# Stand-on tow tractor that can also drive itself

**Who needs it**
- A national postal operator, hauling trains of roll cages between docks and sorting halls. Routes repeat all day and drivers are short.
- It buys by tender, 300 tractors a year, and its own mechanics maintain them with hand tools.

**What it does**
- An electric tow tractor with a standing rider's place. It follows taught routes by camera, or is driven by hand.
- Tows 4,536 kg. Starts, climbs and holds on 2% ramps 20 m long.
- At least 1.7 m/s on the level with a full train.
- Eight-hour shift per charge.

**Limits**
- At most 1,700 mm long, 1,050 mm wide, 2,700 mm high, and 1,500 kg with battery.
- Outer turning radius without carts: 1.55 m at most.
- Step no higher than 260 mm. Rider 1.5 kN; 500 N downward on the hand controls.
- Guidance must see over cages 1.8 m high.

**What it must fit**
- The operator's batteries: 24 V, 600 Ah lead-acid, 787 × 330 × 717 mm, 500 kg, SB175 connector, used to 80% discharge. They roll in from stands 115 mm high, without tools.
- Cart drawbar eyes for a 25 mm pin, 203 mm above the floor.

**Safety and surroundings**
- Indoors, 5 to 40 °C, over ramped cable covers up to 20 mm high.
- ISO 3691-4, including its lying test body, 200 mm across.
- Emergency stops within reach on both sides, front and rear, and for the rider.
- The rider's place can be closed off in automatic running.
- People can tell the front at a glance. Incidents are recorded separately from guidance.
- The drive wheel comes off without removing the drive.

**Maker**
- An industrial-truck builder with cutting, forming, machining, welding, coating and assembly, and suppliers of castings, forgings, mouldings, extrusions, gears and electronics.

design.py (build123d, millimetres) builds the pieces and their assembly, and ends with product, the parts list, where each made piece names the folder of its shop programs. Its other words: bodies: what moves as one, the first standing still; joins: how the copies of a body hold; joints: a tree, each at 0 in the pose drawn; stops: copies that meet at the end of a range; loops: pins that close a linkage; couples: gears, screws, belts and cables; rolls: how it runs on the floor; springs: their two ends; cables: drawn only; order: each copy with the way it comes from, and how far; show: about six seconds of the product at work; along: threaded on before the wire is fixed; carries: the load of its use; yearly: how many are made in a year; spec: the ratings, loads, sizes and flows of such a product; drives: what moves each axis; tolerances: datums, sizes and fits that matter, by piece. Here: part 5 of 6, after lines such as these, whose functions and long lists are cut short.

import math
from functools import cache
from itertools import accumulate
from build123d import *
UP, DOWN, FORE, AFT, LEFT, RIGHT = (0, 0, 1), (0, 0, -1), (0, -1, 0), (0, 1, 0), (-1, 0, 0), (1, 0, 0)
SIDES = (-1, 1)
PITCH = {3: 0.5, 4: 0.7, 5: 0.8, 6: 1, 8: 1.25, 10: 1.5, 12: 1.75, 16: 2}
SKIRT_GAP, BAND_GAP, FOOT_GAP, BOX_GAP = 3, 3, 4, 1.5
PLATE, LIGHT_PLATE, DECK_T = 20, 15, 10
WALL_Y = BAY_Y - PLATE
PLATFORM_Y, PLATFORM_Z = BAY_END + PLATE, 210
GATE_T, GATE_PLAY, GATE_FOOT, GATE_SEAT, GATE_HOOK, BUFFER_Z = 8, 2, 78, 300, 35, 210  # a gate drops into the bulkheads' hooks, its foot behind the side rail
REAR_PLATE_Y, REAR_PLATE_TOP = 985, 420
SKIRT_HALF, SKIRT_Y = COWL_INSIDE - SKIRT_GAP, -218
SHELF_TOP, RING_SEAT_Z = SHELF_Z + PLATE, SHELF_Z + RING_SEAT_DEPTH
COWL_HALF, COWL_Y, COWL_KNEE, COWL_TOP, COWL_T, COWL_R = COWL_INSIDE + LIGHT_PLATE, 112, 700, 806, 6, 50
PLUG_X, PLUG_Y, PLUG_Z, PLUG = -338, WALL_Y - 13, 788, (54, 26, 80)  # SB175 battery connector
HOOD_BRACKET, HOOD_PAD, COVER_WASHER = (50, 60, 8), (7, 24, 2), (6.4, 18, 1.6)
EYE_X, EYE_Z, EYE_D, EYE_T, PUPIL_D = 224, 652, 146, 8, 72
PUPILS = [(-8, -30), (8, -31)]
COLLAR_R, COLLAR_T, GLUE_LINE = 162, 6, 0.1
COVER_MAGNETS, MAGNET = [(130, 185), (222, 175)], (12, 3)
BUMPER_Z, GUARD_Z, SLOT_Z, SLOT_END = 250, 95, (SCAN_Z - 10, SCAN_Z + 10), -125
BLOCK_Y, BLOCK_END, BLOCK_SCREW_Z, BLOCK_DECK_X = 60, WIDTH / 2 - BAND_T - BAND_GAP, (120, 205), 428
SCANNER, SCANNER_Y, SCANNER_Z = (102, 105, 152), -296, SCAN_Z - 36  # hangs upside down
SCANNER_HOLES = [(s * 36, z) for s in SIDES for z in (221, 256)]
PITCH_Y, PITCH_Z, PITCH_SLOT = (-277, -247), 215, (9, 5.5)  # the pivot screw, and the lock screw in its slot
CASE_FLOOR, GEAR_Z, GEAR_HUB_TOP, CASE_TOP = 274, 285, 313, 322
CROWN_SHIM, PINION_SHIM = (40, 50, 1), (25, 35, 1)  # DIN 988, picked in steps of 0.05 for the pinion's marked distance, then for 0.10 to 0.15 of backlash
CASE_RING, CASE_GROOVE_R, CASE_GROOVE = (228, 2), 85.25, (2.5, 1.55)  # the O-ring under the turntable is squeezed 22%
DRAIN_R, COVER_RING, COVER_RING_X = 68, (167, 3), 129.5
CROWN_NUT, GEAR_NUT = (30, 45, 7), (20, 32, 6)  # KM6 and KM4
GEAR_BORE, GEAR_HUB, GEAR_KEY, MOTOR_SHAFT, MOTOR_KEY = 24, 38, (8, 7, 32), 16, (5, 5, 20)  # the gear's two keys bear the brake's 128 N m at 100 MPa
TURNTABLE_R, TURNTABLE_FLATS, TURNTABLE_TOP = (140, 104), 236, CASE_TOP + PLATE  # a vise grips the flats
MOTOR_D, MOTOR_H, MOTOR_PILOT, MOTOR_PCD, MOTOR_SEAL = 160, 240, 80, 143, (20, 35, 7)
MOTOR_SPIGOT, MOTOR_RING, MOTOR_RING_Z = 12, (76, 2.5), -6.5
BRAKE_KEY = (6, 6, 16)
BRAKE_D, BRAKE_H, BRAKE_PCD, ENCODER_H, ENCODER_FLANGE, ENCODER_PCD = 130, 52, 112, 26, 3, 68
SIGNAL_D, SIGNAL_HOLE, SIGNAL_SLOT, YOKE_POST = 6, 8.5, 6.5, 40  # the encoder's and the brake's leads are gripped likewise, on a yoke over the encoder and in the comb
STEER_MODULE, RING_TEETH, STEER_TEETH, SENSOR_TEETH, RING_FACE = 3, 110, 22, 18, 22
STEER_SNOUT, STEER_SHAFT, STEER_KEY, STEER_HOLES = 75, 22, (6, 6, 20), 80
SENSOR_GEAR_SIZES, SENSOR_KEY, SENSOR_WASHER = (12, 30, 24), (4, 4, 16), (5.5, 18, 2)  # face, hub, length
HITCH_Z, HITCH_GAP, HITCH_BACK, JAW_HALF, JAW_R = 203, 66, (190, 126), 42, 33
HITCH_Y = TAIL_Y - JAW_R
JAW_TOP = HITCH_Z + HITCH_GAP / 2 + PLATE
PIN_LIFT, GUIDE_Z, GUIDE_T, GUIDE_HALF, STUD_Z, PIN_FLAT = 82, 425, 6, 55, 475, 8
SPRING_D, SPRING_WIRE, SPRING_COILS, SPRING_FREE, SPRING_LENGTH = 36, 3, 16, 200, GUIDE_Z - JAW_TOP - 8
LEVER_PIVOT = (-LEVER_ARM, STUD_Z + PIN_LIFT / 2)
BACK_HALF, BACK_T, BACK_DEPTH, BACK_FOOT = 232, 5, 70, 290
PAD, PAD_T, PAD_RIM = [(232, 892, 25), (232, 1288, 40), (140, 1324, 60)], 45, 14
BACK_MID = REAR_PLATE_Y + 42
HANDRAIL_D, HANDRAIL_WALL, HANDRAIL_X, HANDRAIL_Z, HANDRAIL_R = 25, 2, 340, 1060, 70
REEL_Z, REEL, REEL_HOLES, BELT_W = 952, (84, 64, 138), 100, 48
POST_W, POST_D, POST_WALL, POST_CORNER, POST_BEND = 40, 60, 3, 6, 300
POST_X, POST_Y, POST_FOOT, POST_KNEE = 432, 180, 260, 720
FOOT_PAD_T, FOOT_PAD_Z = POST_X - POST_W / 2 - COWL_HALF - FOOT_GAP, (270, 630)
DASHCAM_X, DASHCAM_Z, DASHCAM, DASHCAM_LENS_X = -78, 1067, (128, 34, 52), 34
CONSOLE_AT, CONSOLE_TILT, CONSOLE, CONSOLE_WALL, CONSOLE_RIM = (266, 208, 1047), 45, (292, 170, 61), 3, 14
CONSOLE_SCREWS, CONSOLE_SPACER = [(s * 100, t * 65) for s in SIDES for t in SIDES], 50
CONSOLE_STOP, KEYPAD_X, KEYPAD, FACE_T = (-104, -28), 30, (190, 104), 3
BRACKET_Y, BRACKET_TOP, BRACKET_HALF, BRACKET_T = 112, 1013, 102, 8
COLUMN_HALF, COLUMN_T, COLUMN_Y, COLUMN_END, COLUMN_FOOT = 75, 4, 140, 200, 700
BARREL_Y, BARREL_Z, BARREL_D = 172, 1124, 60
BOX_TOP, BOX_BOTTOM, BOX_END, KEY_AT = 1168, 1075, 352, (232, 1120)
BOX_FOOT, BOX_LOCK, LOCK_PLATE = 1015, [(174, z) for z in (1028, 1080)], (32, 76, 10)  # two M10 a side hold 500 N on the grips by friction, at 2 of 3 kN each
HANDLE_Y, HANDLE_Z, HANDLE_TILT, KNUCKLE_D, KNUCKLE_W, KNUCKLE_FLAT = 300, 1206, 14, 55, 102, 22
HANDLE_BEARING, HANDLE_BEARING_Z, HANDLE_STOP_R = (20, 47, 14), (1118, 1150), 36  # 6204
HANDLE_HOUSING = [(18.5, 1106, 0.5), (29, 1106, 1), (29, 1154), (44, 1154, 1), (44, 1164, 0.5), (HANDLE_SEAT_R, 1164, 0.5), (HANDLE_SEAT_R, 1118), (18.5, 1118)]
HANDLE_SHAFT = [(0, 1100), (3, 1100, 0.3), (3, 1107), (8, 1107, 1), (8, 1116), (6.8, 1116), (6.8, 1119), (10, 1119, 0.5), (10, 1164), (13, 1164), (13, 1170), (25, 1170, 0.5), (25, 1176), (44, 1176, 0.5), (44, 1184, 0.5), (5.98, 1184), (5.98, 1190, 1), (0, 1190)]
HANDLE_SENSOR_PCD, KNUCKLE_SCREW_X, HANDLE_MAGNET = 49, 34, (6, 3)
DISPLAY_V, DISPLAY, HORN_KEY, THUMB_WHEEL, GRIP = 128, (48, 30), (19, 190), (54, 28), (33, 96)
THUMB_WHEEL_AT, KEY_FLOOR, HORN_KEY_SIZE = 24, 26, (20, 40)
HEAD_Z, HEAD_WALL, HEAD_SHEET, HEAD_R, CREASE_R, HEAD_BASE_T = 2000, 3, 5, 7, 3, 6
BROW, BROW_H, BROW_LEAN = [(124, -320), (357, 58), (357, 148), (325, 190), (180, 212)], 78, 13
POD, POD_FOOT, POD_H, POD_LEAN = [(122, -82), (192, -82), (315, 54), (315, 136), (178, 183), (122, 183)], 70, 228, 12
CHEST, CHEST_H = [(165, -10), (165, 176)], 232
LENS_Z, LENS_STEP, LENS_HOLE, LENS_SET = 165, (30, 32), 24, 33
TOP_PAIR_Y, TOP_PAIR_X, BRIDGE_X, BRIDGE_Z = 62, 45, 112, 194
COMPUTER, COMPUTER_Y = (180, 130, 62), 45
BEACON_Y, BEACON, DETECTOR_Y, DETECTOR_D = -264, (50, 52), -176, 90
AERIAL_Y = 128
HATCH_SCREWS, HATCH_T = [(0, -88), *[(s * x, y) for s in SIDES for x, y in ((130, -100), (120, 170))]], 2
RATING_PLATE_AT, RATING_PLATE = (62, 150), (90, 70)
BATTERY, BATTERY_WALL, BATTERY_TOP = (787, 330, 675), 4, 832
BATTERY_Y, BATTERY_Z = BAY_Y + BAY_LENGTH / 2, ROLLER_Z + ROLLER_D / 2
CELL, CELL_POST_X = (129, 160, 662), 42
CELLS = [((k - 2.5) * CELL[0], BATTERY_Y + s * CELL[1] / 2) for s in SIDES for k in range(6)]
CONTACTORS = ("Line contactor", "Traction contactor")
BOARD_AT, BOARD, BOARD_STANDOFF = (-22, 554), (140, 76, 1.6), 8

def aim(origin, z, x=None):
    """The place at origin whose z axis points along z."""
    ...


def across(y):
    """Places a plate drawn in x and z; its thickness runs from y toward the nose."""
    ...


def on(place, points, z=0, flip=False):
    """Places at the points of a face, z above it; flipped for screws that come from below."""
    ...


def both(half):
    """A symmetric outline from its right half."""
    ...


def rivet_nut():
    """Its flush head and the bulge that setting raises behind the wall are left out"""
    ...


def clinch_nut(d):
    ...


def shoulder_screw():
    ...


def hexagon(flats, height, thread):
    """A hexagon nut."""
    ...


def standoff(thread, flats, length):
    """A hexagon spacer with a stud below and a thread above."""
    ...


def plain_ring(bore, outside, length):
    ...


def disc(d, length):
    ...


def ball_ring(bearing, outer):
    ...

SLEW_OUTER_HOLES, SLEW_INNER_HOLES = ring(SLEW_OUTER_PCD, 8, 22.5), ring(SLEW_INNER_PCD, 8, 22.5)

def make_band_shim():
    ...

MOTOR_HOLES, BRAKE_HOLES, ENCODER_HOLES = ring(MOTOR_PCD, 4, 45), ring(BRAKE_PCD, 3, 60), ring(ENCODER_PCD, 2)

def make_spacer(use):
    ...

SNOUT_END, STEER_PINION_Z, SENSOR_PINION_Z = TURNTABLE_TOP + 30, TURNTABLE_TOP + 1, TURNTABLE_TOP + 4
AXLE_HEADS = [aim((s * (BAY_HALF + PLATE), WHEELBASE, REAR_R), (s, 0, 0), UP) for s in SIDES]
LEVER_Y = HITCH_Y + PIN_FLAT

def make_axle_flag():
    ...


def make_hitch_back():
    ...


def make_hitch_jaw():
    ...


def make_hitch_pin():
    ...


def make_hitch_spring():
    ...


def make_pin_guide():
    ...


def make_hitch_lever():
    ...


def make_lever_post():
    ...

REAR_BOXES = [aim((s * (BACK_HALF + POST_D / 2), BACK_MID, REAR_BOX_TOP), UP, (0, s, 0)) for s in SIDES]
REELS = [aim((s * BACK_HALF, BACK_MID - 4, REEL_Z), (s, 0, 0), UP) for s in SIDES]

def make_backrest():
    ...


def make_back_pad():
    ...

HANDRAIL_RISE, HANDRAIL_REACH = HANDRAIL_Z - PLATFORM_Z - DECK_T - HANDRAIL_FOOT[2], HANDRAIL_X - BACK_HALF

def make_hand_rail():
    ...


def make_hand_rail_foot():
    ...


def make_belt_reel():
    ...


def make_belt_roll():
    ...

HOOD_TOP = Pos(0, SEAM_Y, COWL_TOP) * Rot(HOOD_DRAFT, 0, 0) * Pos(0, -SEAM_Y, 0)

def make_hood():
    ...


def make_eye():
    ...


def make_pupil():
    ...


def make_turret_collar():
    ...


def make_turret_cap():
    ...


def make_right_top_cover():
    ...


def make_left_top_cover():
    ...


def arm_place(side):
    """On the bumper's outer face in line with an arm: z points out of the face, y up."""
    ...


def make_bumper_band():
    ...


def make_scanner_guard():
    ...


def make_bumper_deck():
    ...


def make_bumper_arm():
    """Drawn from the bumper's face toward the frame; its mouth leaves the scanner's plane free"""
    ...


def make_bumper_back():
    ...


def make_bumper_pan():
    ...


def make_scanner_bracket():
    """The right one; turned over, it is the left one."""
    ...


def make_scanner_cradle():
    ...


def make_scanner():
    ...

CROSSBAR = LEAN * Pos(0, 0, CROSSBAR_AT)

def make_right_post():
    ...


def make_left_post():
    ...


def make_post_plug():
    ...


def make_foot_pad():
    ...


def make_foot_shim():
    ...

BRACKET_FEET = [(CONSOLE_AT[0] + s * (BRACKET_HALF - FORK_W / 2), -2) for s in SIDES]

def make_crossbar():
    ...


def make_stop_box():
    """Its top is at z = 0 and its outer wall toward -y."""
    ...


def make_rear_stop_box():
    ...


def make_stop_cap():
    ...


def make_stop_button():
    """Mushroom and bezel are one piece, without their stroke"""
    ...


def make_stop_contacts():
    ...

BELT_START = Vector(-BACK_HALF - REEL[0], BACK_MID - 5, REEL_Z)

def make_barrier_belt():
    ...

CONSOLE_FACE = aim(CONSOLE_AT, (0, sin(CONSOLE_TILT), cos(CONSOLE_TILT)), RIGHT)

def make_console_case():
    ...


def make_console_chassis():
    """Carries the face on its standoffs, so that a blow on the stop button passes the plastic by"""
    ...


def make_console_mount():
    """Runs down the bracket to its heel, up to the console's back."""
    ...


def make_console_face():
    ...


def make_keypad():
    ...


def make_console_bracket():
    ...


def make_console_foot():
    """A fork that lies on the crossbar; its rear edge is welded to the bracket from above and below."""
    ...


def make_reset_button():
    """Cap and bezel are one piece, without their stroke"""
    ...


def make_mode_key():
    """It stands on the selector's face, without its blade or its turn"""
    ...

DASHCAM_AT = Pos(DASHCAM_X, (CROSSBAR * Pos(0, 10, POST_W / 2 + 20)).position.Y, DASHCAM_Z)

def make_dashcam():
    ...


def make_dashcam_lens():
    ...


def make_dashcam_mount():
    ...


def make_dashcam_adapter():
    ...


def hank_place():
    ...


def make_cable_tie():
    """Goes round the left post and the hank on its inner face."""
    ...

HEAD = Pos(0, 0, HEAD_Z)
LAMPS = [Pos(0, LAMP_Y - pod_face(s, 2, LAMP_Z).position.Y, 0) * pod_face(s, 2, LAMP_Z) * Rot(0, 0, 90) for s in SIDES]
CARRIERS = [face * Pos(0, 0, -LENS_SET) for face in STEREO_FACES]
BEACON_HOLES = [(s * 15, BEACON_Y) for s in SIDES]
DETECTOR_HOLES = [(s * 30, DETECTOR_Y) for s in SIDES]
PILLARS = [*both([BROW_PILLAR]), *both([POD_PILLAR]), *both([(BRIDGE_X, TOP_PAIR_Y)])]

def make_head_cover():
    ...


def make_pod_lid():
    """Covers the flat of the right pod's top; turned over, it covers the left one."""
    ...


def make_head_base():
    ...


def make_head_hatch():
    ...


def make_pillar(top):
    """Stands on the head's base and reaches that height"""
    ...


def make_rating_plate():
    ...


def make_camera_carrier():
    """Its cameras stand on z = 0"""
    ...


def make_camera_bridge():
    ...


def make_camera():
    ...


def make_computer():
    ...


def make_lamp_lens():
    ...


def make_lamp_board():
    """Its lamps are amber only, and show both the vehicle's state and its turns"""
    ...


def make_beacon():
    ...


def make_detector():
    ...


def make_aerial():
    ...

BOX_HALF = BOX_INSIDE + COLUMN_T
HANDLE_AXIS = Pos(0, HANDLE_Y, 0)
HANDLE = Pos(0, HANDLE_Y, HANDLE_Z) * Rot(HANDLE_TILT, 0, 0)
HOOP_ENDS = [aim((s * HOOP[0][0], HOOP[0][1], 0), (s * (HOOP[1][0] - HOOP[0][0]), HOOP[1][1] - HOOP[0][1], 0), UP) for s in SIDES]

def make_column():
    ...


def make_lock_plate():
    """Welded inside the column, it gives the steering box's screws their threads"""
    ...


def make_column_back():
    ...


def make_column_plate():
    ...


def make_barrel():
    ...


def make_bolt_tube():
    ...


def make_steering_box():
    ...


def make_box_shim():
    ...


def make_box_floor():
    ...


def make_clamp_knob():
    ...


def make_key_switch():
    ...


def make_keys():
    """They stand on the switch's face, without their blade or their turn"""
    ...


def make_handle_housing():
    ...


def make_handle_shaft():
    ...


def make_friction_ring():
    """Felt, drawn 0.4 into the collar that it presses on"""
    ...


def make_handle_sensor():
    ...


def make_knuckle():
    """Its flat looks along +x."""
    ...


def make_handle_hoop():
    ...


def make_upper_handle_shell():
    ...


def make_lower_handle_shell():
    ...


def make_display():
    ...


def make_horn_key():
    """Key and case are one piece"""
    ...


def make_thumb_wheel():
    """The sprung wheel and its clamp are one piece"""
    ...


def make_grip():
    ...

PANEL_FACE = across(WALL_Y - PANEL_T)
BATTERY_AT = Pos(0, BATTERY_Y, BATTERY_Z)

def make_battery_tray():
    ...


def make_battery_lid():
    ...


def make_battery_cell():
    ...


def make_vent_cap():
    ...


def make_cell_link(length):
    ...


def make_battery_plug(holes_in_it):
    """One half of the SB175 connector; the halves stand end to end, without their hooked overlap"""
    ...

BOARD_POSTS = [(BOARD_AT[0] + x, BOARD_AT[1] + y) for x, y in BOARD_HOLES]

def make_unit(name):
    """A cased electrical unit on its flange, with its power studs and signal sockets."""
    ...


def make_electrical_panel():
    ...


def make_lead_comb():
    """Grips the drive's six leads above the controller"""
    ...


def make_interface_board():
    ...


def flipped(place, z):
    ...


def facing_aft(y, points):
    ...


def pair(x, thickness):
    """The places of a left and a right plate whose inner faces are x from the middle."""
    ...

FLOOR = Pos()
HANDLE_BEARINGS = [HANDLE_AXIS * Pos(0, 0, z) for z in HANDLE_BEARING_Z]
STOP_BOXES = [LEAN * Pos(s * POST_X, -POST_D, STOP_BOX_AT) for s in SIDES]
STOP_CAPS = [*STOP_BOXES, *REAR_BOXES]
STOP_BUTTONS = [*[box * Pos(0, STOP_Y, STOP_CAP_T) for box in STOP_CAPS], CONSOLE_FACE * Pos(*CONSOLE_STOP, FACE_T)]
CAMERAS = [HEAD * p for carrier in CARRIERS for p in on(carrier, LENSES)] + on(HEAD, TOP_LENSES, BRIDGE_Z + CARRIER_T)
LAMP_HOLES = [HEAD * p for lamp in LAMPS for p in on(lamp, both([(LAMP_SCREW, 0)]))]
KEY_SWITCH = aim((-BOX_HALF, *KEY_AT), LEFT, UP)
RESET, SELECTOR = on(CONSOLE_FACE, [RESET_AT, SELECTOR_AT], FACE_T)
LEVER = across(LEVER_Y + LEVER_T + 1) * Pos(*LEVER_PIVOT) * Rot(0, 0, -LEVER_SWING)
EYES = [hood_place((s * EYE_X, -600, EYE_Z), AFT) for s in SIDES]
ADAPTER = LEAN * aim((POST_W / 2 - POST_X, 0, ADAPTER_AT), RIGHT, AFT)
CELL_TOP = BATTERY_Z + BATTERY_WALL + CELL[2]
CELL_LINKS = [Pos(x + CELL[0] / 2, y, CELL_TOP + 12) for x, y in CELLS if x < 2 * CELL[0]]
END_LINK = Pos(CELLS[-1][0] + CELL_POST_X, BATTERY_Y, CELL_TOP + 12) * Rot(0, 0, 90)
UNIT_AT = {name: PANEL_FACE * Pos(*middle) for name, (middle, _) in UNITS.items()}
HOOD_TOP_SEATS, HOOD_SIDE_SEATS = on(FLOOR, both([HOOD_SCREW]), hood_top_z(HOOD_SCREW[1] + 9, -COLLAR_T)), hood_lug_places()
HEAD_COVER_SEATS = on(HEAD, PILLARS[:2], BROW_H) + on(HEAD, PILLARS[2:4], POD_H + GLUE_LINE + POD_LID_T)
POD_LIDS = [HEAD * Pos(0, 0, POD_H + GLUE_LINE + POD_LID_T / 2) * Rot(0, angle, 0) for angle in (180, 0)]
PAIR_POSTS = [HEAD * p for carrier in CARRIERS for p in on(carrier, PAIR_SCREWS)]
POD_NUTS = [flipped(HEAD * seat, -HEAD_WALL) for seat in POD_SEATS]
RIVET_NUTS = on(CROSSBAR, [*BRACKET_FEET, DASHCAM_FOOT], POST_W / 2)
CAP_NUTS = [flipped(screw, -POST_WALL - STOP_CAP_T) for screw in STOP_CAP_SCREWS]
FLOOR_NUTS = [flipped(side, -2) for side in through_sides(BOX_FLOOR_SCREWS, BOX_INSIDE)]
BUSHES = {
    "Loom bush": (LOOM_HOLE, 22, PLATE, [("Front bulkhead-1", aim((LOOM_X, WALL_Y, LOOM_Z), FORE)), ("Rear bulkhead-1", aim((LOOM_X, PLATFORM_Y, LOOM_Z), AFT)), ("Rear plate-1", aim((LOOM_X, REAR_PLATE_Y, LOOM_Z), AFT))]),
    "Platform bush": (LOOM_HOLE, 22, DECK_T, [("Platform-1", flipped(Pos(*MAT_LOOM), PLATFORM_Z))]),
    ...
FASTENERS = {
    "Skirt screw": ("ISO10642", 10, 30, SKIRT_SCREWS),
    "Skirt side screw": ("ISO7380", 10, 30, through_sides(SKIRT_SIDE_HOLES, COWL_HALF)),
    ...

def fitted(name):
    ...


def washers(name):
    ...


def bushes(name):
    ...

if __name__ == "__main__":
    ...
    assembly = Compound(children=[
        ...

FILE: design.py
        *[place * make_axle_flag() for place in AXLE_HEADS],  # Axle flag
        across(REAR_PLATE_Y + PLATE) * make_hitch_back(),  # Hitch back-1
        *[Pos(0, HITCH_Y, z) * make_hitch_jaw() for z in (HITCH_Z - HITCH_GAP / 2 - PLATE, JAW_TOP - PLATE)],  # Hitch jaw
        Pos(0, HITCH_Y, 0) * make_hitch_pin(),  # Hitch pin-1
        Pos(0, HITCH_Y, GUIDE_Z - SPRING_LENGTH) * make_hitch_spring(),  # Hitch spring-1
        Pos(0, HITCH_Y, 0) * make_pin_guide(),  # Pin guide-1
        LEVER * make_hitch_lever(),  # Hitch lever-1
        facing_aft(REAR_PLATE_Y + BACK_T, [LEVER_PIVOT])[0] * make_lever_post(),  # Lever post-1
        *[place * shoulder_screw() for place in facing_aft(LEVER_Y, [LEVER_PIVOT, (0, STUD_Z)])],  # Shoulder screw
        FLOOR * make_backrest(),  # Backrest-1
        across(REAR_PLATE_Y) * Pos(0, PAD[0][1]) * make_back_pad(),  # Back pad-1
        *[Pos(s * HANDRAIL_X, BACK_MID, HANDRAIL_Z - HANDRAIL_RISE) * Rot(0, 0, 90 - 90 * s) * make_hand_rail() for s in SIDES],  # Hand rail
        *[Pos(s * HANDRAIL_X, BACK_MID, PLATFORM_Z + DECK_T) * make_hand_rail_foot() for s in SIDES],  # Hand rail foot
        *[place * make_rear_stop_box() for place in REAR_BOXES],  # Rear stop box

        *[place * make_belt_reel() for place in REELS],  # Belt reel
        *[place * make_belt_roll() for place in REELS],  # Belt roll
        Pos(BELT_START) * make_barrier_belt(),  # Barrier belt-1

        FLOOR * make_hood(),  # Hood-1
        *[place * make_eye() for place in EYES],  # Eye
        *[place * Pos(*at, EYE_T) * make_pupil() for place, at in zip(EYES, PUPILS)],  # Pupil
        HOOD_TOP * make_turret_collar(),  # Turret collar-1
        HOOD_TOP * Pos(0, 0, COLLAR_T + GLUE_LINE) * make_turret_cap(),  # Turret cap-1
        Pos(0, 0, COWL_TOP) * make_left_top_cover(),  # Left top cover-1
        Pos(0, 0, COWL_TOP) * make_right_top_cover(),  # Right top cover-1
        *[place * disc(*MAGNET) for place in on(FLOOR, both(COVER_MAGNETS), COWL_TOP)],  # Cover magnet
        FLOOR * make_bumper_band(),  # Bumper band-1
        *[place * make_band_shim() for place in pair(BLOCK_END, BAND_GAP)],  # Band shim
        *[arm_place(s) * Rot(0, 90, 0) * make_bumper_arm() for s in SIDES],  # Bumper arm
        across(SKIRT_Y) * make_bumper_back(),  # Bumper back-1
        FLOOR * make_scanner_guard(),  # Scanner guard-1
        Pos(0, 0, GUARD_Z) * make_bumper_pan(),  # Bumper pan-1
        FLOOR * make_bumper_deck(),  # Bumper deck-1
        *[place * make_scanner_bracket() for place in (Pos(0, 0, 2 * PITCH_Z) * Rot(0, 180, 0), FLOOR)],  # Scanner bracket
        FLOOR * make_scanner_cradle(),  # Scanner cradle-1
        Pos(0, SCANNER_Y - SCANNER[1] / 2, 0) * make_scanner(),  # Safety scanner-1

        FLOOR * make_left_post(),  # Left post-1
        FLOOR * make_right_post(),  # Right post-1
        *[place * make_foot_pad() for place in pair(COWL_HALF + FOOT_GAP, FOOT_PAD_T)],  # Foot pad
        *[place * make_foot_shim() for place in pair(COWL_HALF, FOOT_GAP)],  # Foot shim
        *[Pos(s * POST_X, POST_Y, POST_FOOT) * make_post_plug() for s in SIDES],  # Post plug
        CROSSBAR * make_crossbar(),  # Crossbar-1
        *[place * rivet_nut() for place in RIVET_NUTS],  # Rivet nut
        *[place * make_stop_box() for place in STOP_BOXES],  # Stop box
        *[place * make_stop_cap() for place in STOP_CAPS],  # Stop cap
        *[place * clinch_nut(6) for place in CAP_NUTS],  # Cap nut
        *[place * make_stop_button() for place in STOP_BUTTONS],  # Stop button
        *[place * make_stop_contacts() for place in STOP_BUTTONS],  # Stop contacts
        across(BRACKET_Y + BRACKET_T) * Pos(CONSOLE_AT[0], 0) * make_console_bracket(),  # Console bracket-1
        *[CROSSBAR * Pos(x, 0, POST_W / 2) * make_console_foot() for x, _ in BRACKET_FEET],  # Console foot
        CONSOLE_FACE * make_console_case(),  # Console case-1
        Pos(CONSOLE_AT[0], 0, 0) * make_console_mount(),  # Console mount-1
        CONSOLE_FACE * Pos(0, 0, CONSOLE_WALL - CONSOLE[2]) * make_console_chassis(),  # Console chassis-1
        *[place * standoff(4, 7, CONSOLE_SPACER) for place in on(CONSOLE_FACE, CONSOLE_SCREWS, -CONSOLE_SPACER)],  # Console standoff
        CONSOLE_FACE * make_console_face(),  # Console face-1
        CONSOLE_FACE * Pos(KEYPAD_X, 0, FACE_T) * make_keypad(),  # Keypad-1
        RESET * make_reset_button(),  # Reset button-1
        SELECTOR * make_key_switch(),  # Mode selector-1
        SELECTOR * make_mode_key(),  # Mode key-1
        *[flipped(place, -FACE_T) * hexagon(24, 4, 19) for place in (RESET, SELECTOR)],  # Console switch nut
        DASHCAM_AT * make_dashcam(),  # Dashcam-1
        DASHCAM_AT * aim((DASHCAM_LENS_X, -DASHCAM[1] / 2, 0), FORE) * make_dashcam_lens(),  # Dashcam lens-1
        DASHCAM_AT * make_dashcam_mount(),  # Dashcam mount-1
        ADAPTER * make_dashcam_adapter(),  # Dashcam adapter-1
        hank_place() * make_cable_tie(),  # Cable tie-1

        HEAD * make_head_base(),  # Head base-1
        HEAD * make_head_cover(),  # Head cover-1
        *[place * make_pod_lid() for place in POD_LIDS],  # Pod lid
        *[place * hexagon(7, 3.2, 4) for place in POD_NUTS],  # Pod nut
        HEAD * Pos(0, 0, -HATCH_T) * make_head_hatch(),  # Head hatch-1
        HEAD * Pos(*RATING_PLATE_AT, -2 * HATCH_T) * make_rating_plate(),  # Rating plate-1
        *[place * make_pillar(BROW_H - HEAD_WALL) for place in on(HEAD, PILLARS[:2], HEAD_BASE_T)],  # Brow pillar
        *[place * make_pillar(POD_H - HEAD_WALL) for place in on(HEAD, PILLARS[2:4], HEAD_BASE_T)],  # Pod pillar
        *[place * make_pillar(BRIDGE_Z) for place in on(HEAD, PILLARS[4:], HEAD_BASE_T)],  # Bridge pillar
        *[HEAD * place * make_camera_carrier() for place in CARRIERS],  # Camera carrier
        *[place * standoff(4, 7, LENS_SET - HEAD_WALL) for place in PAIR_POSTS],  # Pair standoff
        HEAD * Pos(0, TOP_PAIR_Y, BRIDGE_Z) * make_camera_bridge(),  # Camera bridge-1
        *[place * make_camera() for place in CAMERAS],  # Camera
        HEAD * Pos(0, COMPUTER_Y, HEAD_BASE_T) * make_computer(),  # Vision computer-1
        *[HEAD * place * make_lamp_board() for place in LAMPS],  # Lamp board
        *[HEAD * place * make_lamp_lens() for place in LAMPS],  # Lamp lens
        *[flipped(place, -HEAD_WALL) * hexagon(7, 3.2, 4) for place in LAMP_HOLES],  # Lamp nut
        HEAD * Pos(0, BEACON_Y, BROW_H) * make_beacon(),  # Beacon-1
        flipped(HEAD * Pos(0, DETECTOR_Y), 0) * make_detector(),  # Detector-1
        HEAD * Pos(0, AERIAL_Y, CHEST_H) * make_aerial(),  # Aerial-1
        flipped(HEAD * Pos(0, AERIAL_Y), CHEST_H - HEAD_WALL) * hexagon(18, 6, 12),  # Aerial nut-1

        FLOOR * make_column(),  # Column-1
        across(COLUMN_END) * make_column_back(),  # Column back-1
        across(WALL_Y) * make_column_plate(),  # Column plate-1
        aim((COLUMN_T - COLUMN_HALF, BARREL_Y, BARREL_Z), RIGHT) * make_barrel(),  # Barrel-1
        aim((-COLUMN_HALF, BARREL_Y, BARREL_Z), RIGHT) * make_bolt_tube(),  # Bolt tube-1
        *[place * make_lock_plate() for place in pair(COLUMN_HALF - COLUMN_T - LOCK_PLATE[2], LOCK_PLATE[2])],  # Lock plate
        FLOOR * make_steering_box(),  # Steering box-1
        *[place * make_box_shim() for place in pair(COLUMN_HALF, BOX_GAP)],  # Box shim
        FLOOR * make_box_floor(),  # Box floor-1
        *[place * clinch_nut(4) for place in FLOOR_NUTS],  # Floor nut
        aim((-BOX_HALF, BARREL_Y, BARREL_Z), LEFT) * make_clamp_knob(),  # Clamp knob-1
        KEY_SWITCH * make_key_switch(),  # Key switch-1
        KEY_SWITCH * make_keys(),  # Keys-1
        flipped(KEY_SWITCH, -COLUMN_T) * hexagon(24, 4, 19),  # Key switch nut-1
        HANDLE_AXIS * make_handle_housing(),  # Handle housing-1
        *[place * ball_ring(HANDLE_BEARING, True) for place in HANDLE_BEARINGS],  # Handle bearing outer
        *[place * ball_ring(HANDLE_BEARING, False) for place in HANDLE_BEARINGS],  # Handle bearing inner
        HANDLE_BEARINGS[0] * Pos(0, 0, HANDLE_BEARING[2]) * make_spacer("handle outer"),  # Handle outer spacer-1
        HANDLE_BEARINGS[0] * Pos(0, 0, HANDLE_BEARING[2]) * make_spacer("handle inner"),  # Handle inner spacer-1
        HANDLE_AXIS * make_handle_shaft(),  # Handle shaft-1
        flipped(HANDLE_AXIS, HANDLE_SHAFT[0][1]) * disc(*HANDLE_MAGNET),  # Handle magnet-1
        flipped(HANDLE_BEARINGS[0], 0) * hexagon(24, 8, 16),  # Handle nut-1
        HANDLE_AXIS * Pos(0, 0, BOX_TOP) * make_friction_ring(),  # Friction ring-1
        flipped(HANDLE_AXIS, HANDLE_HOUSING[0][1]) * make_handle_sensor(),  # Handle sensor-1
        aim((0, HANDLE_Y, HANDLE_Z), RIGHT, DOWN) * make_knuckle(),  # Knuckle-1
        HANDLE * make_handle_hoop(),  # Handle hoop-1
        HANDLE * make_upper_handle_shell(),  # Upper handle shell-1
        HANDLE * make_lower_handle_shell(),  # Lower handle shell-1
        *[HANDLE * end * Pos(0, 0, THUMB_WHEEL_AT) * make_thumb_wheel() for end in HOOP_ENDS],  # Thumb wheel
        *[HANDLE * end * Pos(0, 0, THUMB_WHEEL_AT + THUMB_WHEEL[1] + 2) * make_grip() for end in HOOP_ENDS],  # Grip
        HANDLE * Pos(0, DISPLAY_V, KEY_FLOOR) * make_display(),  # Display-1
        *[place * make_horn_key() for place in on(HANDLE, both([HORN_KEY]), KEY_FLOOR)],  # Horn key

        BATTERY_AT * make_battery_tray(),  # Battery tray-1
        Pos(0, BATTERY_Y, BATTERY_TOP - 3) * make_battery_lid(),  # Battery lid-1
        *[place * make_battery_cell() for place in on(FLOOR, CELLS, CELL_TOP - CELL[2])],  # Battery cell
        *[place * make_vent_cap() for place in on(FLOOR, CELLS, CELL_TOP)],  # Vent cap
        *[place * make_cell_link(CELL[0] - 2 * CELL_POST_X) for place in CELL_LINKS],  # Cell link
        END_LINK * make_cell_link(CELL[1]),  # End link-1
        Pos(PLUG_X, PLUG_Y, PLUG_Z) * make_battery_plug(False),  # Battery plug-1
        flipped(Pos(PLUG_X, PLUG_Y), PLUG_Z) * make_battery_plug(True),  # Battery socket-1
        across(WALL_Y) * make_electrical_panel(),  # Electrical panel-1
        UNIT_AT["Traction controller"] * make_unit("Traction controller"),  # Traction controller-1
        UNIT_AT["Steering controller"] * make_unit("Steering controller"),  # Steering controller-1
        UNIT_AT["Vehicle controller"] * make_unit("Vehicle controller"),  # Vehicle controller-1
        UNIT_AT["Safety controller"] * make_unit("Safety controller"),  # Safety controller-1
        UNIT_AT["Gateway"] * make_unit("Gateway"),  # Gateway-1
        UNIT_AT["Converter"] * make_unit("Converter"),  # Converter-1
        *[UNIT_AT[name] * make_unit(CONTACTORS[0]) for name in CONTACTORS],  # Contactor
        UNIT_AT["Fuse block"] * make_unit("Fuse block"),  # Fuse block-1
        UNIT_AT["Steering fuse"] * make_unit("Steering fuse"),  # Steering fuse-1
        FLOOR * make_lead_comb(),  # Lead comb-1
        *[place * standoff(3, 5.5, BOARD_STANDOFF) for place in on(PANEL_FACE, BOARD_POSTS)],  # Board standoff
        PANEL_FACE * Pos(*BOARD_AT, BOARD_STANDOFF) * make_interface_board(),  # Interface board-1
        *bushes("Loom bush"),  # Loom bush
        *bushes("Platform bush"),  # Platform bush
        *bushes("Post bush"),  # Post bush
        *bushes("Lead bush"),  # Lead bush
        *bushes("Console bush"),  # Console bush
        *bushes("Phase bush"),  # Phase bush
        *bushes("Signal bush"),  # Signal bush
        *bushes("Handle bush"),  # Handle bush
        *[place * plain_ring(*COVER_WASHER) for place in [*HOOD_TOP_SEATS, *HOOD_SIDE_SEATS, *HEAD_COVER_SEATS]],  # Cover washer
        *washers("Scanner pitch"),  # Scanner pitch washer
        *washers("Scanner bracket"),  # Scanner bracket washer
        *washers("Console bracket"),  # Console bracket washer
        *washers("Guard"),  # Guard washer

        *fitted("Skirt screw"),  # Skirt screw
        *fitted("Skirt side screw"),  # Skirt side screw
        *fitted("Shelf screw"),  # Shelf screw
        *fitted("Gate switch screw"),  # Gate switch screw
        *fitted("Gear guard screw"),  # Gear guard screw
        *fitted("Mat screw"),  # Mat screw
        *fitted("Axle screw"),  # Axle screw
        *fitted("Hitch bolt"),  # Hitch bolt
        *fitted("Backrest bolt"),  # Backrest bolt
        *fitted("Guide screw"),  # Guide screw
        *fitted("Lever post screw"),  # Lever post screw
        *fitted("Hand rail screw"),  # Hand rail screw
        *fitted("Reel screw"),  # Reel screw
        *fitted("Wheel keeper screw"),  # Wheel keeper screw
        *fitted("Layshaft keeper screw"),  # Layshaft keeper screw
        *fitted("Side cover screw"),  # Side cover screw
        *fitted("Wheel bolt"),  # Wheel bolt
        *fitted("Motor screw"),  # Motor screw
        *fitted("Motor pinion screw"),  # Motor pinion screw
        *fitted("Case screw"),  # Case screw
        *fitted("Case dowel"),  # Case dowel
        *fitted("Ring dowel"),  # Ring dowel
        *fitted("Inner race screw"),  # Inner race screw
        *fitted("Outer race screw"),  # Outer race screw
        *fitted("Steering stop screw"),  # Steering stop screw
        *fitted("Stop post screw"),  # Stop post screw
        *fitted("Brake screw"),  # Brake screw
        *fitted("Comb screw"),  # Comb screw
        *fitted("Yoke screw"),  # Yoke screw
        *fitted("Steering motor screw"),  # Steering motor screw
        *fitted("Steering pinion screw"),  # Steering pinion screw
        *fitted("Angle sensor screw"),  # Angle sensor screw
        *fitted("Sensor pinion screw"),  # Sensor pinion screw
        *fitted("Panel screw"),  # Panel screw
        *fitted("Unit screw"),  # Unit screw
        *fitted("Board screw"),  # Board screw
        *fitted("Socket screw"),  # Socket screw
        *fitted("Column bolt"),  # Column bolt
        *fitted("Accessory screw"),  # Accessory screw
        *fitted("Box bolt"),  # Box bolt
        *fitted("Box screw"),  # Box screw
        *fitted("Box floor screw"),  # Box floor screw
        *fitted("Housing screw"),  # Housing screw
        *fitted("Handle stop pin"),  # Handle stop pin
        *fitted("Knuckle screw"),  # Knuckle screw
        *fitted("Handle sensor screw"),  # Handle sensor screw
        *fitted("Shell screw"),  # Shell screw
        *fitted("Hoop screw"),  # Hoop screw
        *fitted("Hood top screw"),  # Hood top screw
        *fitted("Hood side screw"),  # Hood side screw
        *fitted("Bumper bolt"),  # Bumper bolt
        *fitted("Band screw"),  # Band screw
        *fitted("Guard screw"),  # Guard screw
        *fitted("Deck screw"),  # Deck screw
        *fitted("Scanner screw"),  # Scanner screw
        *fitted("Scanner pitch screw"),  # Scanner pitch screw
        *fitted("Scanner bracket screw"),  # Scanner bracket screw
        *fitted("Post bolt"),  # Post bolt
        *fitted("Stop cap screw"),  # Stop cap screw
        *fitted("Console bracket screw"),  # Console bracket screw
        *fitted("Console screw"),  # Console screw
        *fitted("Console mount screw"),  # Console mount screw
        *fitted("Console face screw"),  # Console face screw
        *fitted("Dashcam screw"),  # Dashcam screw
        *fitted("Hatch screw"),  # Hatch screw
        *fitted("Carrier screw"),  # Carrier screw
        *fitted("Camera screw"),  # Camera screw
        *fitted("Computer screw"),  # Computer screw
        *fitted("Pillar screw"),  # Pillar screw
        *fitted("Bridge screw"),  # Bridge screw
        *fitted("Head cover screw"),  # Head cover screw
        *fitted("Pair screw"),  # Pair screw
        *fitted("Pod screw"),  # Pod screw
        *fitted("Lamp screw"),  # Lamp screw
        *fitted("Beacon screw"),  # Beacon screw
        *fitted("Detector screw"),  # Detector screw
    ])


# ---------------------------------------------------------------- The product

STEEL, STRONG_STEEL, CARBON_STEEL, ALLOY, GEAR_STEEL = "mild steel S235", "structural steel S355", "steel C45", "alloy steel 42CrMo4", "case-hardening steel 16MnCr5"
ALUMINIUM = "aluminium 5052-H32"
RED, BLACK, YELLOW, BRIGHT, ZINC = "#b3121a paint", "#1e1e20 paint", "#e6b400 paint", "steel", "zinc steel"
BLACK_PLASTIC, GREY_PLASTIC, RUBBER = "#1c1c1e plastic", "#8d9094 plastic", "black rubber"


def made(material, finish, *names):
    return {name: {"folder": name.lower().replace(" ", "_"), "material": material, "finish": finish} for name in names}


def bought(name, material, finish, grams, *threads):
    return {"bought": name, "material": material, "finish": finish, "grams": grams, **({"threads": sum(threads, [])} if threads else {})}


def threads(places, d, depth, male=False, pitch=None):
    """Threads that run from each place down its z axis."""
    return [{"male": male, "d": d, "pitch": pitch or PITCH[d], "from": list(p.position), "to": list((p * Pos(0, 0, -depth)).position)} for p in places]


def standard_name(name):
    standard, d, length, _ = FASTENERS[name]
    return f"{standard} {'' if standard in ('TAPPING', 'ISO2338') else 'M'}{d}x{length}"


def each(name, count=None):
    return [f"{name}-{k + 1}" for k in range(count or len(FASTENERS[name][3]))]


def first(*names):
    return [f"{name}-1" for name in names]


def joined(how, *pairs):
    return [[a, b, how] for a, b in pairs]


def z_of(place):
    return [round(v, 5) for v in Plane(place).z_dir]


def opposite(way):
    return [-v for v in way]


def put(copies, way=UP, travel=100):
    return {"put": [copies] if isinstance(copies, str) else copies, "from": list(way), "travel": travel}


def lead(copies, *moves):
    return {"put": [copies] if isinstance(copies, str) else copies, "path": [list(move) for move in moves]}


def fasten(name):
    """Drives these screws or pins in, all that point one way in one step."""
    _, _, length, places = FASTENERS[name]
    ways = {}
    for copy, place in zip(each(name), places):
        ways.setdefault(tuple(z_of(place)), []).append(copy)
    return [put(copies, way, length + 2) for way, copies in ways.items()]


def push_in(name, *numbers):
    """Presses these cable bushes into their holes."""
    *_, length, seats = BUSHES[name]
    return [put(f"{name}-{k}", z_of(seats[k - 1][1]), length + 2) for k in numbers]


def press_in(name, places, travel=5):
    return [put(copy, z_of(place), travel) for copy, place in zip(each(name, len(places)), places)]


def on_washers(name, start=None):
    """Drives these screws in, each on its own washer, or on the cover washers from that number on."""
    washer = "Cover washer" if start else name.replace("screw", "washer")
    return [put(f"{washer}-{k}", z_of(place), 5) for k, place in enumerate(FASTENERS[name][3], start or 1)] + fasten(name)


def group(name, *steps):
    return {"group": name, "steps": list(steps)}


def base(*copies):
    return {"put": list(copies)}


SCANNER_BACK = [aim((x, SCANNER[1] / 2, z), AFT) for x, z in SCANNER_HOLES]
MOTOR, BRAKE, SLEWING_RING = "AC traction motor 24 V 3 kW 3000 rpm, 9.5 N m rated, 24 N m peak, with its bearings", "spring-applied brake 24 V 30 W, 32 N m, with varistor", "four-point slewing ring 190 x 310 x 48, sealed"
BEVEL_SET, GEARMOTOR, ANGLE_SENSOR = "spiral bevel gear set 9:45 module 3.5, lapped pair, with splined bore", "steering gear motor 24 V 400 W, 40:1, 50 rpm, 42 N m rated, 85 N m peak, with its encoder", "safety-rated multiturn absolute encoder 24 V, two outputs"
DRIVE_TYRE, REAR_TYRE = "press-on rubber tyre 254 x 100 x 165", "press-on rubber tyre 200 x 80 x 140"
STOP_BUTTON, BATTERY_NAME, REEL_NAME, DASHCAM_NAME = "emergency stop button 22 mm, two NC contacts 24 V 3 A", "lead-acid traction battery 24 V 600 Ah", "retractable barrier belt 48 mm with wall reel and magnet end", "dashboard camera 5 V 2 W with ball mount"
SELECTOR_NAME = "key selector switch 19 mm, two positions, two positive-opening changeover contacts 24 V 1 A"

PIECES = {
    **made(STEEL, RED, "Front bulkhead", "Rear bulkhead", "Side rail", "Wheel plate", "Tail plate", "Rear plate", "Platform", "Bay floor", "Roller rail", "Cowl side", "Cowl top", "Skirt", "Cheek", "Drive shelf", "Bumper block", "Hood bracket", "Hood lug", "Battery gate"),
    **made(STEEL, BLACK, "Bumper band", "Bumper arm", "Bumper back", "Scanner guard", "Bumper pan", "Bumper deck", "Scanner bracket", "Scanner cradle", "Left post", "Right post", "Foot pad", "Crossbar", "Stop box", "Head base"),
    **made(STRONG_STEEL, BLACK, "Console bracket", "Console foot", "Console mount"),
    **made(STEEL, BLACK, "Backrest", "Hand rail", "Hand rail foot", "Rear stop box", "Hitch back", "Hitch jaw", "Pin guide", "Column", "Column back", "Column plate", "Lock plate", "Barrel", "Bolt tube", "Steering box", "Box floor", "Gear guard", "Knuckle", "Handle hoop"),
    **made(STEEL, YELLOW, "Stop cap", "Hitch lever"),
    **made(STEEL, "blackened steel", "Skirt shim", "Band shim", "Foot shim", "Box shim"),
    **made(STEEL, BRIGHT, "Battery roller", "Roller axle", "Wheel cup spacer", "Wheel cone spacer", "Layshaft cup spacer", "Layshaft cone spacer", "Hub spacer", "Axle spacer", "Handle outer spacer", "Handle inner spacer", "Wheel bearing keeper", "Layshaft bearing keeper"),
    **made(STEEL, ZINC, "Turntable", "Side cover", "Wheel centre", "Rear hub", "Stop post", "Lever post", "Lead saddle", "Lead yoke", "Lead comb", "Switch spacer"),
    **made(ALLOY, BRIGHT, "Wheel shaft", "Handle shaft"),
    **made(CARBON_STEEL, BRIGHT, "Ring gear"),
    **made(CARBON_STEEL, ZINC, "Hitch pin"),
    **made(STRONG_STEEL, ZINC, "Rear axle", "Axle flag"),
    **made(GEAR_STEEL, BRIGHT, "Helical gear", "Motor pinion", "Steering pinion"),
    **made("ductile iron", "#3a3d40 paint", "Gear case"),
    **made("spring steel", ZINC, "Hitch spring"),
    **made("aluminium 6061-T6", "aluminium", "Handle housing", "Brow pillar", "Pod pillar", "Bridge pillar"),
    **made(ALUMINIUM, "aluminium", "Electrical panel", "Camera carrier", "Camera bridge", "Console chassis"),
    **made(ALUMINIUM, BLACK, "Head hatch", "Console face", "Rating plate"),
    **made("acetal (POM)", "white plastic", "Roller bush", "Sensor pinion"),
    **made("ABS", "#b3121a plastic", "Hood"),
    **made("ABS", BLACK_PLASTIC, "Turret collar", "Turret cap", "Head cover", "Pod lid"),
    **made("PC-ABS", BLACK_PLASTIC, "Left top cover", "Right top cover", "Console case", "Lower handle shell"),
    **made("PC-ABS", "#55585c plastic", "Upper handle shell"),
    **made("foam", "#18181a plastic", "Back pad"),
    **made("FR4", "green plastic", "Interface board", "Lamp board"),
    **{name: {"bought": standard_name(name)} for name in FASTENERS},
    **{name: {"bought": standard_name(name), "finish": ZINC} for name in ("Guard screw", "Deck screw", "Stop cap screw", "Console screw", "Pair screw", "Pod screw")},
    "Motor screw": bought("motor tie bolt M6, 250 long, with hexagon socket head", "bolt steel 23MnB4", "blackened steel", 58, threads([Pos(0, 0, -226)], 6, 24, True)),
    "Handle stop pin": bought("hardened dowel pin 8 x 14, ISO 8734", "bearing steel 100Cr6", BRIGHT, 5.5),
    **{name: {"bought": f"CLINCH M{d}"} for name, d in (("Cap nut", 6), ("Floor nut", 4))},
    "Rivet nut": bought("knurled rivet nut M6 with flush head", STEEL, ZINC, 4, threads([FLOOR], 6, 15)),
    **{name: bought(f"slit flanged cable bush {hole} x {bore} x {length}", "rubber EPDM", RUBBER, round(hole * length / 150, 1)) for name, (hole, bore, length, _) in BUSHES.items()},
    "Post plug": bought("plug for box section 60 x 40", "TPE", BLACK_PLASTIC, 14),
    "Cover washer": bought("large washer M6, ISO 7093", STEEL, "blackened steel", 2.8),
    "Scanner bracket washer": bought("thick washer M6, DIN 7349", STEEL, "blackened steel", 4.6),
    "Scanner pitch washer": bought("large washer M5, ISO 7093", STEEL, "blackened steel", 1.5),
    "Console bracket washer": {"bought": "ISO7089 M6"},
    "Guard washer": {"bought": "ISO7089 M10", "finish": ZINC},
    "Hood pad": bought("self-adhesive rubber washer 7 x 24 x 2", "rubber EPDM", RUBBER, 1),
    "Gate buffer": bought("rubber buffer 50 x 20 with M8 stud", "rubber", RUBBER, 70, threads([FLOOR], 8, GATE_T, True)),
    "Gate switch": bought("inductive safety switch 24 V, two outputs", "PBT-GF30", "#e6b400 plastic", 45),
    "Presence mat": bought("ribbed operator presence mat 700 x 350, switch 24 V", "rubber", RUBBER, 3400),
    "Side cover seal": {"bought": "ORING {}x{}".format(*COVER_RING)},
    "Spigot seal": {"bought": "ORING {}x{}".format(*MOTOR_RING)},
    "Case seal": bought("O-ring {} x {}".format(*CASE_RING), "rubber NBR", RUBBER, 2.8),
    "Level plug": bought("taper plug M12x1.5, DIN 906", STEEL, ZINC, 7, threads([FLOOR], 12, 10, True, 1.5)),
    "Drain plug": bought("magnetic drain plug M12x1.5 with bonded seal, DIN 908", STEEL, ZINC, 14, threads([FLOOR], 12, 9, True, 1.5)),
    "Breather": bought("breather with baffle, taper thread M12x1.5", "brass C360", "brass", 24, threads([FLOOR], 12, 14, True, 1.5)),
    "Wheel bearing cup": bought("taper roller bearing 30208", "bearing steel 100Cr6", BRIGHT, 150),
    "Wheel bearing cone": bought("taper roller bearing 30208", "bearing steel 100Cr6", BRIGHT, 270),
    "Layshaft bearing cup": bought("taper roller bearing 30205", "bearing steel 100Cr6", BRIGHT, 55),
    "Layshaft bearing cone": bought("taper roller bearing 30205", "bearing steel 100Cr6", BRIGHT, 95),
    **{name: bought("shim ring {} x {} x {}, DIN 988".format(*shim), "spring steel", BRIGHT, grams) for name, shim, grams in (("Crown shim", CROWN_SHIM, 5.5), ("Pinion shim", PINION_SHIM, 3.7))},
    "Wheel seal": bought("radial shaft seal 50 x 72 x 8, DIN 3760", "rubber NBR", RUBBER, 25),
    "Motor seal": bought("radial shaft seal 20 x 35 x 7, DIN 3760", "rubber FKM", RUBBER, 7),
    **{name: bought("parallel key {} x {} x {}, DIN 6885 A".format(*key), ALLOY if key == GEAR_KEY else CARBON_STEEL, BRIGHT, round(math.prod(key) / 135)) for name, key in (("Gear key", GEAR_KEY), ("Motor key", MOTOR_KEY), ("Brake key", BRAKE_KEY), ("Steering key", STEER_KEY), ("Sensor key", SENSOR_KEY))},
    "Crown wheel": bought(BEVEL_SET, GEAR_STEEL, BRIGHT, 2550),
    "Bevel pinion": bought(BEVEL_SET, GEAR_STEEL, BRIGHT, 520, threads([Pos(0, 0, GEAR_HUB_TOP + 8)], 20, 9, True, 1)),
    "Crown nut": bought("self-locking shaft nut KM6 M30x1.5", STEEL, BRIGHT, 43, threads([Pos(0, 0, CROWN_NUT[2])], 30, CROWN_NUT[2], pitch=1.5)),
    "Gear nut": bought("self-locking shaft nut KM4 M20x1", STEEL, BRIGHT, 19, threads([Pos(0, 0, GEAR_NUT[2])], 20, GEAR_NUT[2], pitch=1)),
    "Drive tyre": bought(DRIVE_TYRE, "rubber NR", RUBBER, 3000),
    "Drive tyre band": bought(DRIVE_TYRE, STEEL, BRIGHT, 2530),
    "Rear tyre": bought(REAR_TYRE, "rubber NR", RUBBER, 1190),
    "Rear tyre band": bought(REAR_TYRE, STEEL, BRIGHT, 1730),
    "Traction motor": bought(MOTOR, STEEL, "#5b6066 paint", 19000, threads(on(FLOOR, BRAKE_HOLES, MOTOR_H), 6, 14)),
    "Traction rotor": bought(MOTOR, CARBON_STEEL, BRIGHT, 7800, threads([flipped(FLOOR, GEAR_Z + 1)], 6, 14)),
    "Motor pinion washer": bought("washer 6.6 x 22 x 2, DIN 440", STEEL, ZINC, 5),
    "Steering pinion washer": bought("washer 9 x 28 x 3, DIN 440", STEEL, ZINC, 13),
    "Sensor pinion washer": bought("washer 5.5 x 18 x 2, DIN 440", STEEL, ZINC, 3.6),
    "Brake": bought(BRAKE, STEEL, ZINC, 3400, threads(on(FLOOR, ENCODER_HOLES, BRAKE_H), 4, 10)),
    "Brake disc": bought(BRAKE, "aluminium 6061-T6", "dark grey paint", 300),
    "Motor encoder": bought("safety-rated bearingless incremental encoder 5 V, two outputs", "PBT-GF30", BLACK_PLASTIC, 110),
    "Slewing inner race": bought(SLEWING_RING, ALLOY, BRIGHT, 5700),
    "Slewing outer race": bought(SLEWING_RING, ALLOY, BRIGHT, 7700, threads(on(FLOOR, SLEW_OUTER_HOLES, RING_SEAT_Z - TURNTABLE_TOP - RING_FACE), 10, 26)),
    "Steering motor": bought(GEARMOTOR, "aluminium A380", BLACK, 6400),
    "Steering motor shaft": bought(GEARMOTOR, ALLOY, BRIGHT, 230, threads([flipped(FLOOR, STEER_PINION_Z + 1)], 8, 18)),
    "Angle sensor": bought(ANGLE_SENSOR, "aluminium A380", "aluminium", 480),
    "Angle sensor shaft": bought(ANGLE_SENSOR, "stainless steel 304", BRIGHT, 52, threads([flipped(FLOOR, 0)], 5, 12)),
    "Centre switch": bought("inductive proximity switch M12 24 V", "brass C360", "chrome", 35, threads([Pos(0, 0, 14)], 12, PLATE + 24, True, 1)),
    "Switch nut": {"bought": "ISO4035 M12x1"},
    "Horn": bought("disc horn 24 V 2 A with M8 stud", STEEL, BLACK, 280, threads([FLOOR], 8, 14, True)),

    **{name: {"bought": "BEARING 6205"} for name in ("Rear bearing outer", "Rear bearing inner")},
    **{name: {"bought": "BEARING 6204"} for name in ("Handle bearing outer", "Handle bearing inner")},
    "Shoulder screw": bought("shoulder screw 10 x 12 M8, ISO 7379", ALLOY, "blackened steel", 22, threads([FLOOR], 8, 13, True)),
    "Belt reel": bought(REEL_NAME, "ABS", "#e6b400 plastic", 450, threads(on(FLOOR, both([(REEL_HOLES / 2, 0)]), flip=True), 6, 12)),
    "Belt roll": bought(REEL_NAME, "fabric", BLACK_PLASTIC, 70),
    "Barrier belt": bought(REEL_NAME, "fabric", "#e6b400 plastic", 60),
    "Eye": bought("self-adhesive wiggle eye 146 mm", "PET", "white plastic", 22),
    "Pupil": bought("self-adhesive wiggle eye 146 mm", "PET", "black plastic", 4),
    "Safety scanner": bought("safety laser scanner 24 V 8 W, 270 degrees", "aluminium A380", BLACK, 1200, threads(SCANNER_BACK, 5, 10)),
    "Stop button": bought(STOP_BUTTON, "PA6", "#d0202a plastic", 30),
    "Stop contacts": bought(STOP_BUTTON, "PA6", BLACK_PLASTIC, 35),
    **{name: bought(f"hexagon standoff M4x{length}, male and female", "brass C360", "brass", grams, threads([FLOOR], 4, 8, True), threads([Pos(0, 0, length)], 4, 10))
       for name, length, grams in (("Console standoff", CONSOLE_SPACER, 17), ("Yoke standoff", YOKE_POST, 14), ("Pair standoff", LENS_SET - HEAD_WALL, 10))},
    "Cover magnet": {"bought": "MAGNET {}x{}".format(*MAGNET)},
    "Keypad": bought("route terminal with display and keypad 24 V 5 W, with adhesive bezel", "PC", "#3a3d40 plastic", 420),
    "Dashcam": bought(DASHCAM_NAME, "ABS", GREY_PLASTIC, 95),
    "Dashcam lens": bought(DASHCAM_NAME, "glass", "black plastic", 10),
    "Dashcam mount": bought(DASHCAM_NAME, "ABS", BLACK_PLASTIC, 60),
    "Dashcam adapter": bought("self-adhesive converter 24 V to 5 V 2 A", "ABS", BLACK_PLASTIC, 40),
    "Cable tie": bought("cable tie 4.8 x 250", "PA6", BLACK_PLASTIC, 1.6),
    "Camera": bought("global-shutter camera 5 V 1 W with wide-angle lens", "aluminium 6061-T6", BLACK, 45, threads([flipped(FLOOR, 0)], 5, 8)),
    "Vision computer": bought("fanless vision computer 24 V 45 W", "aluminium 6063-T6", "aluminium", 1700),
    "Lamp lens": bought("amber marker lamp lens 134 x 34", "PC", "#f0b41e plastic", 25),
    **{name: {"bought": "ISO4032 M4"} for name in ("Lamp nut", "Pod nut")},
    "Beacon": bought("blue LED beacon 24 V 3 W", "PC", "#1b3c8c plastic", 80, threads(on(FLOOR, [(x, 0) for x, _ in BEACON_HOLES], flip=True), 4, 9)),
    "Detector": bought("overhead obstacle sensor 24 V 3 W", "ABS", "#2c2c2e plastic", 120, threads(on(FLOOR, [(x, 0) for x, _ in DETECTOR_HOLES], flip=True), 4, 6.5)),
    "Aerial": bought("Wi-Fi whip aerial with M12 stud", "ABS", BLACK_PLASTIC, 70, threads([FLOOR], 12, 14, True)),
    "Aerial nut": {"bought": "ISO4035 M12"},
    "Clamp knob": bought("mushroom knob 48 mm M10", "bakelite", BLACK_PLASTIC, 55, threads([flipped(FLOOR, 0)], 10, 26)),
    "Key switch": bought("key switch 19 mm 24 V 5 A with keys", "zinc", "chrome", 45, threads([FLOOR], 19, 14, True, 1)),
    "Keys": bought("key switch 19 mm 24 V 5 A with keys", "brass C260", "chrome", 14),
    "Mode selector": bought(SELECTOR_NAME, "zinc", "chrome", 45, threads([FLOOR], 19, 14, True, 1)),
    "Mode key": bought(SELECTOR_NAME, "brass C260", "chrome", 7),
    "Reset button": bought("blue push button 19 mm, one NO contact 24 V 1 A", "PA6", "#1b4fb0 plastic", 16, threads([FLOOR], 19, 14, True, 1)),
    **{name: bought("panel nut M19x1", "brass C360", "chrome", 6, threads([Pos(0, 0, 4)], 19, 4, pitch=1)) for name in ("Key switch nut", "Console switch nut")},
    "Handle nut": {"bought": "ISO4035 M16x1"},
    "Friction ring": bought("felt washer 37 x 50 x 2.4", "felt", GREY_PLASTIC, 1),
    "Handle magnet": bought("disc magnet {} x {}, magnetised across".format(*HANDLE_MAGNET), STEEL, "chrome", 0.6),
    "Handle sensor": bought("contactless angle sensor 5 V, two channels", "PBT-GF30", BLACK_PLASTIC, 40),
    "Thumb wheel": bought("clamp-on Hall thumb throttle 5 V for 28 mm tube", "PA6", "#3a3d40 plastic", 55),
    "Grip": bought("rubber grip for 28 mm tube", "rubber", RUBBER, 28),
    "Display": bought("battery and hour display 24 V, CAN, with inputs for throttles and keys", "PC", "#a01820 plastic", 18),
    "Horn key": bought("sealed push key 24 V", "PA6", "#3a3d40 plastic", 8),
    "Battery tray": bought(BATTERY_NAME, STEEL, "#b9bdb6 paint", 58000),
    "Battery lid": bought(BATTERY_NAME, STEEL, "#b9bdb6 paint", 6000),
    "Battery cell": bought(BATTERY_NAME, "PP", BLACK_PLASTIC, 36000),
    "Vent cap": bought(BATTERY_NAME, "PP", "#2050b0 plastic", 20),
    "Cell link": bought(BATTERY_NAME, "copper", BLACK_PLASTIC, 140),
    "End link": bought(BATTERY_NAME, "copper", BLACK_PLASTIC, 370),
    "Battery plug": bought("battery connector SB175 175 A, grey", "PC", GREY_PLASTIC, 160),
    "Battery socket": bought("battery connector SB175 175 A, grey", "PC", GREY_PLASTIC, 160),
    "Traction controller": bought("AC traction controller 24 V 350 A with safe torque off", "aluminium A380", BLACK_PLASTIC, 2800),
    "Steering controller": bought("steering controller 24 V 70 A", "aluminium A380", BLACK_PLASTIC, 1300),
    "Vehicle controller": bought("vehicle controller 24 V 6 W, CAN", "PBT-GF30", BLACK_PLASTIC, 450),
    "Safety controller": bought("safety controller 24 V 5 W, PL e, with speed monitor and tested two-pole outputs 2 A", "PC", "#e6b400 plastic", 380),
    "Gateway": bought("Ethernet switch and CAN gateway 24 V 4 W", "aluminium 6063-T6", "aluminium", 260),
    "Converter": bought("isolated DC converter 24 V to 24 V 150 W, current-limited", "aluminium 6063-T6", "aluminium", 520),
    "Contactor": bought("contactor 24 V 250 A, with mirror contact and TVS suppressor", "PA6-GF30", BLACK_PLASTIC, 720),
    "Fuse block": bought("fuse holder with 250 A fuse, 24 V", "PA6-GF30", BLACK_PLASTIC, 170),
    "Steering fuse": bought("fuse holder with 50 A fuse, 24 V", "PA6-GF30", BLACK_PLASTIC, 70),
    "Board standoff": bought("hexagon standoff M3x8, male and female", "brass C360", "brass", 2, threads([FLOOR], 3, 6, True), threads([Pos(0, 0, BOARD_STANDOFF)], 3, 7)),
}

BODIES = {
    "frame": [],
    "drive unit": [
        *first("Gear case", "Side cover", "Side cover seal", "Drain plug", "Level plug", "Breather", "Case seal", "Wheel cup spacer", "Wheel bearing keeper", "Wheel seal", "Layshaft cup spacer", "Layshaft bearing keeper"),
        *first("Turntable", "Motor seal", "Spigot seal", "Traction motor", "Brake", "Motor encoder", "Lead saddle", "Lead yoke", "Ring gear", "Slewing inner race"),
        *each("Phase bush", 3), *each("Signal bush", 3), *each("Yoke standoff", 2), *each("Wheel bearing cup", 2), *each("Layshaft bearing cup", 2),
        *[copy for name in ("Wheel keeper screw", "Layshaft keeper screw", "Side cover screw", "Motor screw", "Case screw", "Case dowel", "Ring dowel", "Inner race screw", "Steering stop screw", "Brake screw", "Yoke screw") for copy in each(name)],
    ],
    "drive wheel": [*first("Wheel shaft", "Wheel cone spacer", "Crown shim", "Crown wheel", "Crown nut", "Wheel centre", "Drive tyre", "Drive tyre band"), *each("Wheel bearing cone", 2), *each("Wheel bolt")],
    "layshaft": [*first("Bevel pinion", "Pinion shim", "Layshaft cone spacer", "Helical gear", "Gear nut"), *each("Gear key", 2), *each("Layshaft bearing cone", 2)],
    "traction rotor": first("Traction rotor", "Motor key", "Motor pinion", "Motor pinion washer", "Motor pinion screw", "Brake key", "Brake disc"),
    "steering pinion": first("Steering motor shaft", "Steering key", "Steering pinion", "Steering pinion washer", "Steering pinion screw"),
    "sensor pinion": first("Angle sensor shaft", "Sensor key", "Sensor pinion", "Sensor pinion washer", "Sensor pinion screw"),
    "left wheel": ["Rear hub-1", "Rear tyre-1", "Rear tyre band-1", "Rear bearing outer-1", "Rear bearing outer-2"],
    "right wheel": ["Rear hub-2", "Rear tyre-2", "Rear tyre band-2", "Rear bearing outer-3", "Rear bearing outer-4"],
    "handle": [
        *first("Handle shaft", "Handle inner spacer", "Handle nut", "Handle magnet", "Handle stop pin", "Knuckle", "Handle hoop", "Upper handle shell", "Lower handle shell", "Handle bush", "Display"),
        *each("Handle bearing inner", 2), *each("Thumb wheel", 2), *each("Grip", 2), *each("Horn key", 2), *each("Knuckle screw"), *each("Shell screw"), *each("Hoop screw"),
    ],
    "hitch pin": ["Hitch pin-1", "Shoulder screw-2"],
    "hitch lever": ["Hitch lever-1"],
    "left gate": ["Battery gate-1", "Gate buffer-1"],
    "right gate": ["Battery gate-2", "Gate buffer-2"],
}

JOINS = [
    *joined("weld", *[pair for k in (1, 2) for pair in (
        (f"Side rail-{k}", "Front bulkhead-1"), (f"Side rail-{k}", "Rear bulkhead-1"), (f"Side rail-{k}", "Platform-1"), (f"Wheel plate-{k}", "Rear bulkhead-1"), (f"Wheel plate-{k}", "Platform-1"), (f"Wheel plate-{k}", "Rear plate-1"),
        (f"Tail plate-{k}", f"Wheel plate-{k}"), (f"Tail plate-{k}", f"Side rail-{k}"), (f"Cowl side-{k}", "Front bulkhead-1"), (f"Cowl side-{k}", "Cowl top-1"), (f"Side rail-{k}", "Bay floor-1"),
        (f"Cheek-{k}", "Front bulkhead-1"), (f"Lock plate-{k}", "Column-1"), (f"Bumper block-{k}", "Skirt-1"), (f"Hood bracket-{k}", "Cowl top-1"),
        (f"Bumper arm-{k}", "Bumper band-1"), (f"Bumper arm-{k}", "Bumper back-1"), (f"Hitch jaw-{k}", "Hitch back-1"), (f"Axle flag-{k}", f"Rear axle-{k}"),
        (f"Hand rail-{k}", f"Hand rail foot-{k}"), (f"Hand rail-{k}", "Backrest-1"), (f"Rear stop box-{k}", "Backrest-1"))]),
    *joined("weld", *[(post, other) for k, post in ((1, "Left post-1"), (2, "Right post-1")) for other in (f"Foot pad-{k}", f"Stop box-{k}", "Crossbar-1", "Head base-1")]),
    *joined("weld", ("Hood lug-1", "Cowl side-1"), ("Hood lug-2", "Cowl side-2"), ("Roller rail-1", "Front bulkhead-1"), ("Roller rail-2", "Rear bulkhead-1"), ("Platform-1", "Rear bulkhead-1"), ("Platform-1", "Rear plate-1")),
    *joined("weld", ("Bay floor-1", "Front bulkhead-1"), ("Bay floor-1", "Rear bulkhead-1"), ("Cowl top-1", "Front bulkhead-1"), ("Bumper pan-1", "Scanner guard-1")),
    *joined("weld", ("Column back-1", "Column-1"), ("Column plate-1", "Column-1"), ("Barrel-1", "Column-1"), ("Bolt tube-1", "Column-1"), ("Handle hoop-1", "Knuckle-1"), *[(foot, "Console bracket-1") for foot in each("Console foot", 2)]),
    *joined("press", *[(f"Roller bush-{k + 1}", f"Battery roller-{k // 2 + 1}") for k in range(8)]),
    # The axles lie in open slots, and the battery on the rollers between the gates' buffers
    *joined("rests", *[(axle, rail) for axle in each("Roller axle", 4) for rail in each("Roller rail", 2)], *[("Battery tray-1", roller) for roller in each("Battery roller", 4)]),
    *joined("press", *[(cone, "Wheel shaft-1") for cone in each("Wheel bearing cone", 2)], *[(cone, "Bevel pinion-1") for cone in each("Layshaft bearing cone", 2)]),
    *joined("press", *[(cup, "Gear case-1") for cup in [*each("Wheel bearing cup", 2), *each("Layshaft bearing cup", 2), "Wheel seal-1", *each("Case dowel")]]),
    *joined("press", ("Motor seal-1", "Traction motor-1"), *[(pin, "Turntable-1") for pin in each("Ring dowel")], ("Drive tyre band-1", "Wheel centre-1"), ("Rear tyre band-1", "Rear hub-1"), ("Rear tyre band-2", "Rear hub-2")),
    *joined("press", *[(f"Rear bearing outer-{k + 1}", f"Rear hub-{k // 2 + 1}") for k in range(4)], ("Handle stop pin-1", "Handle shaft-1")),
    *joined("press", *[(race, "Handle housing-1") for race in each("Handle bearing outer", 2)], *[(grip, "Handle hoop-1") for grip in each("Grip", 2)]),
    *joined("press", *zip(each("Cap nut", 4), each("Stop cap", 4)), *[(nut, "Box floor-1") for nut in each("Floor nut", 4)]),
    *joined("crimp", *[(nut, "Crossbar-1") for nut in each("Rivet nut", 3)]),
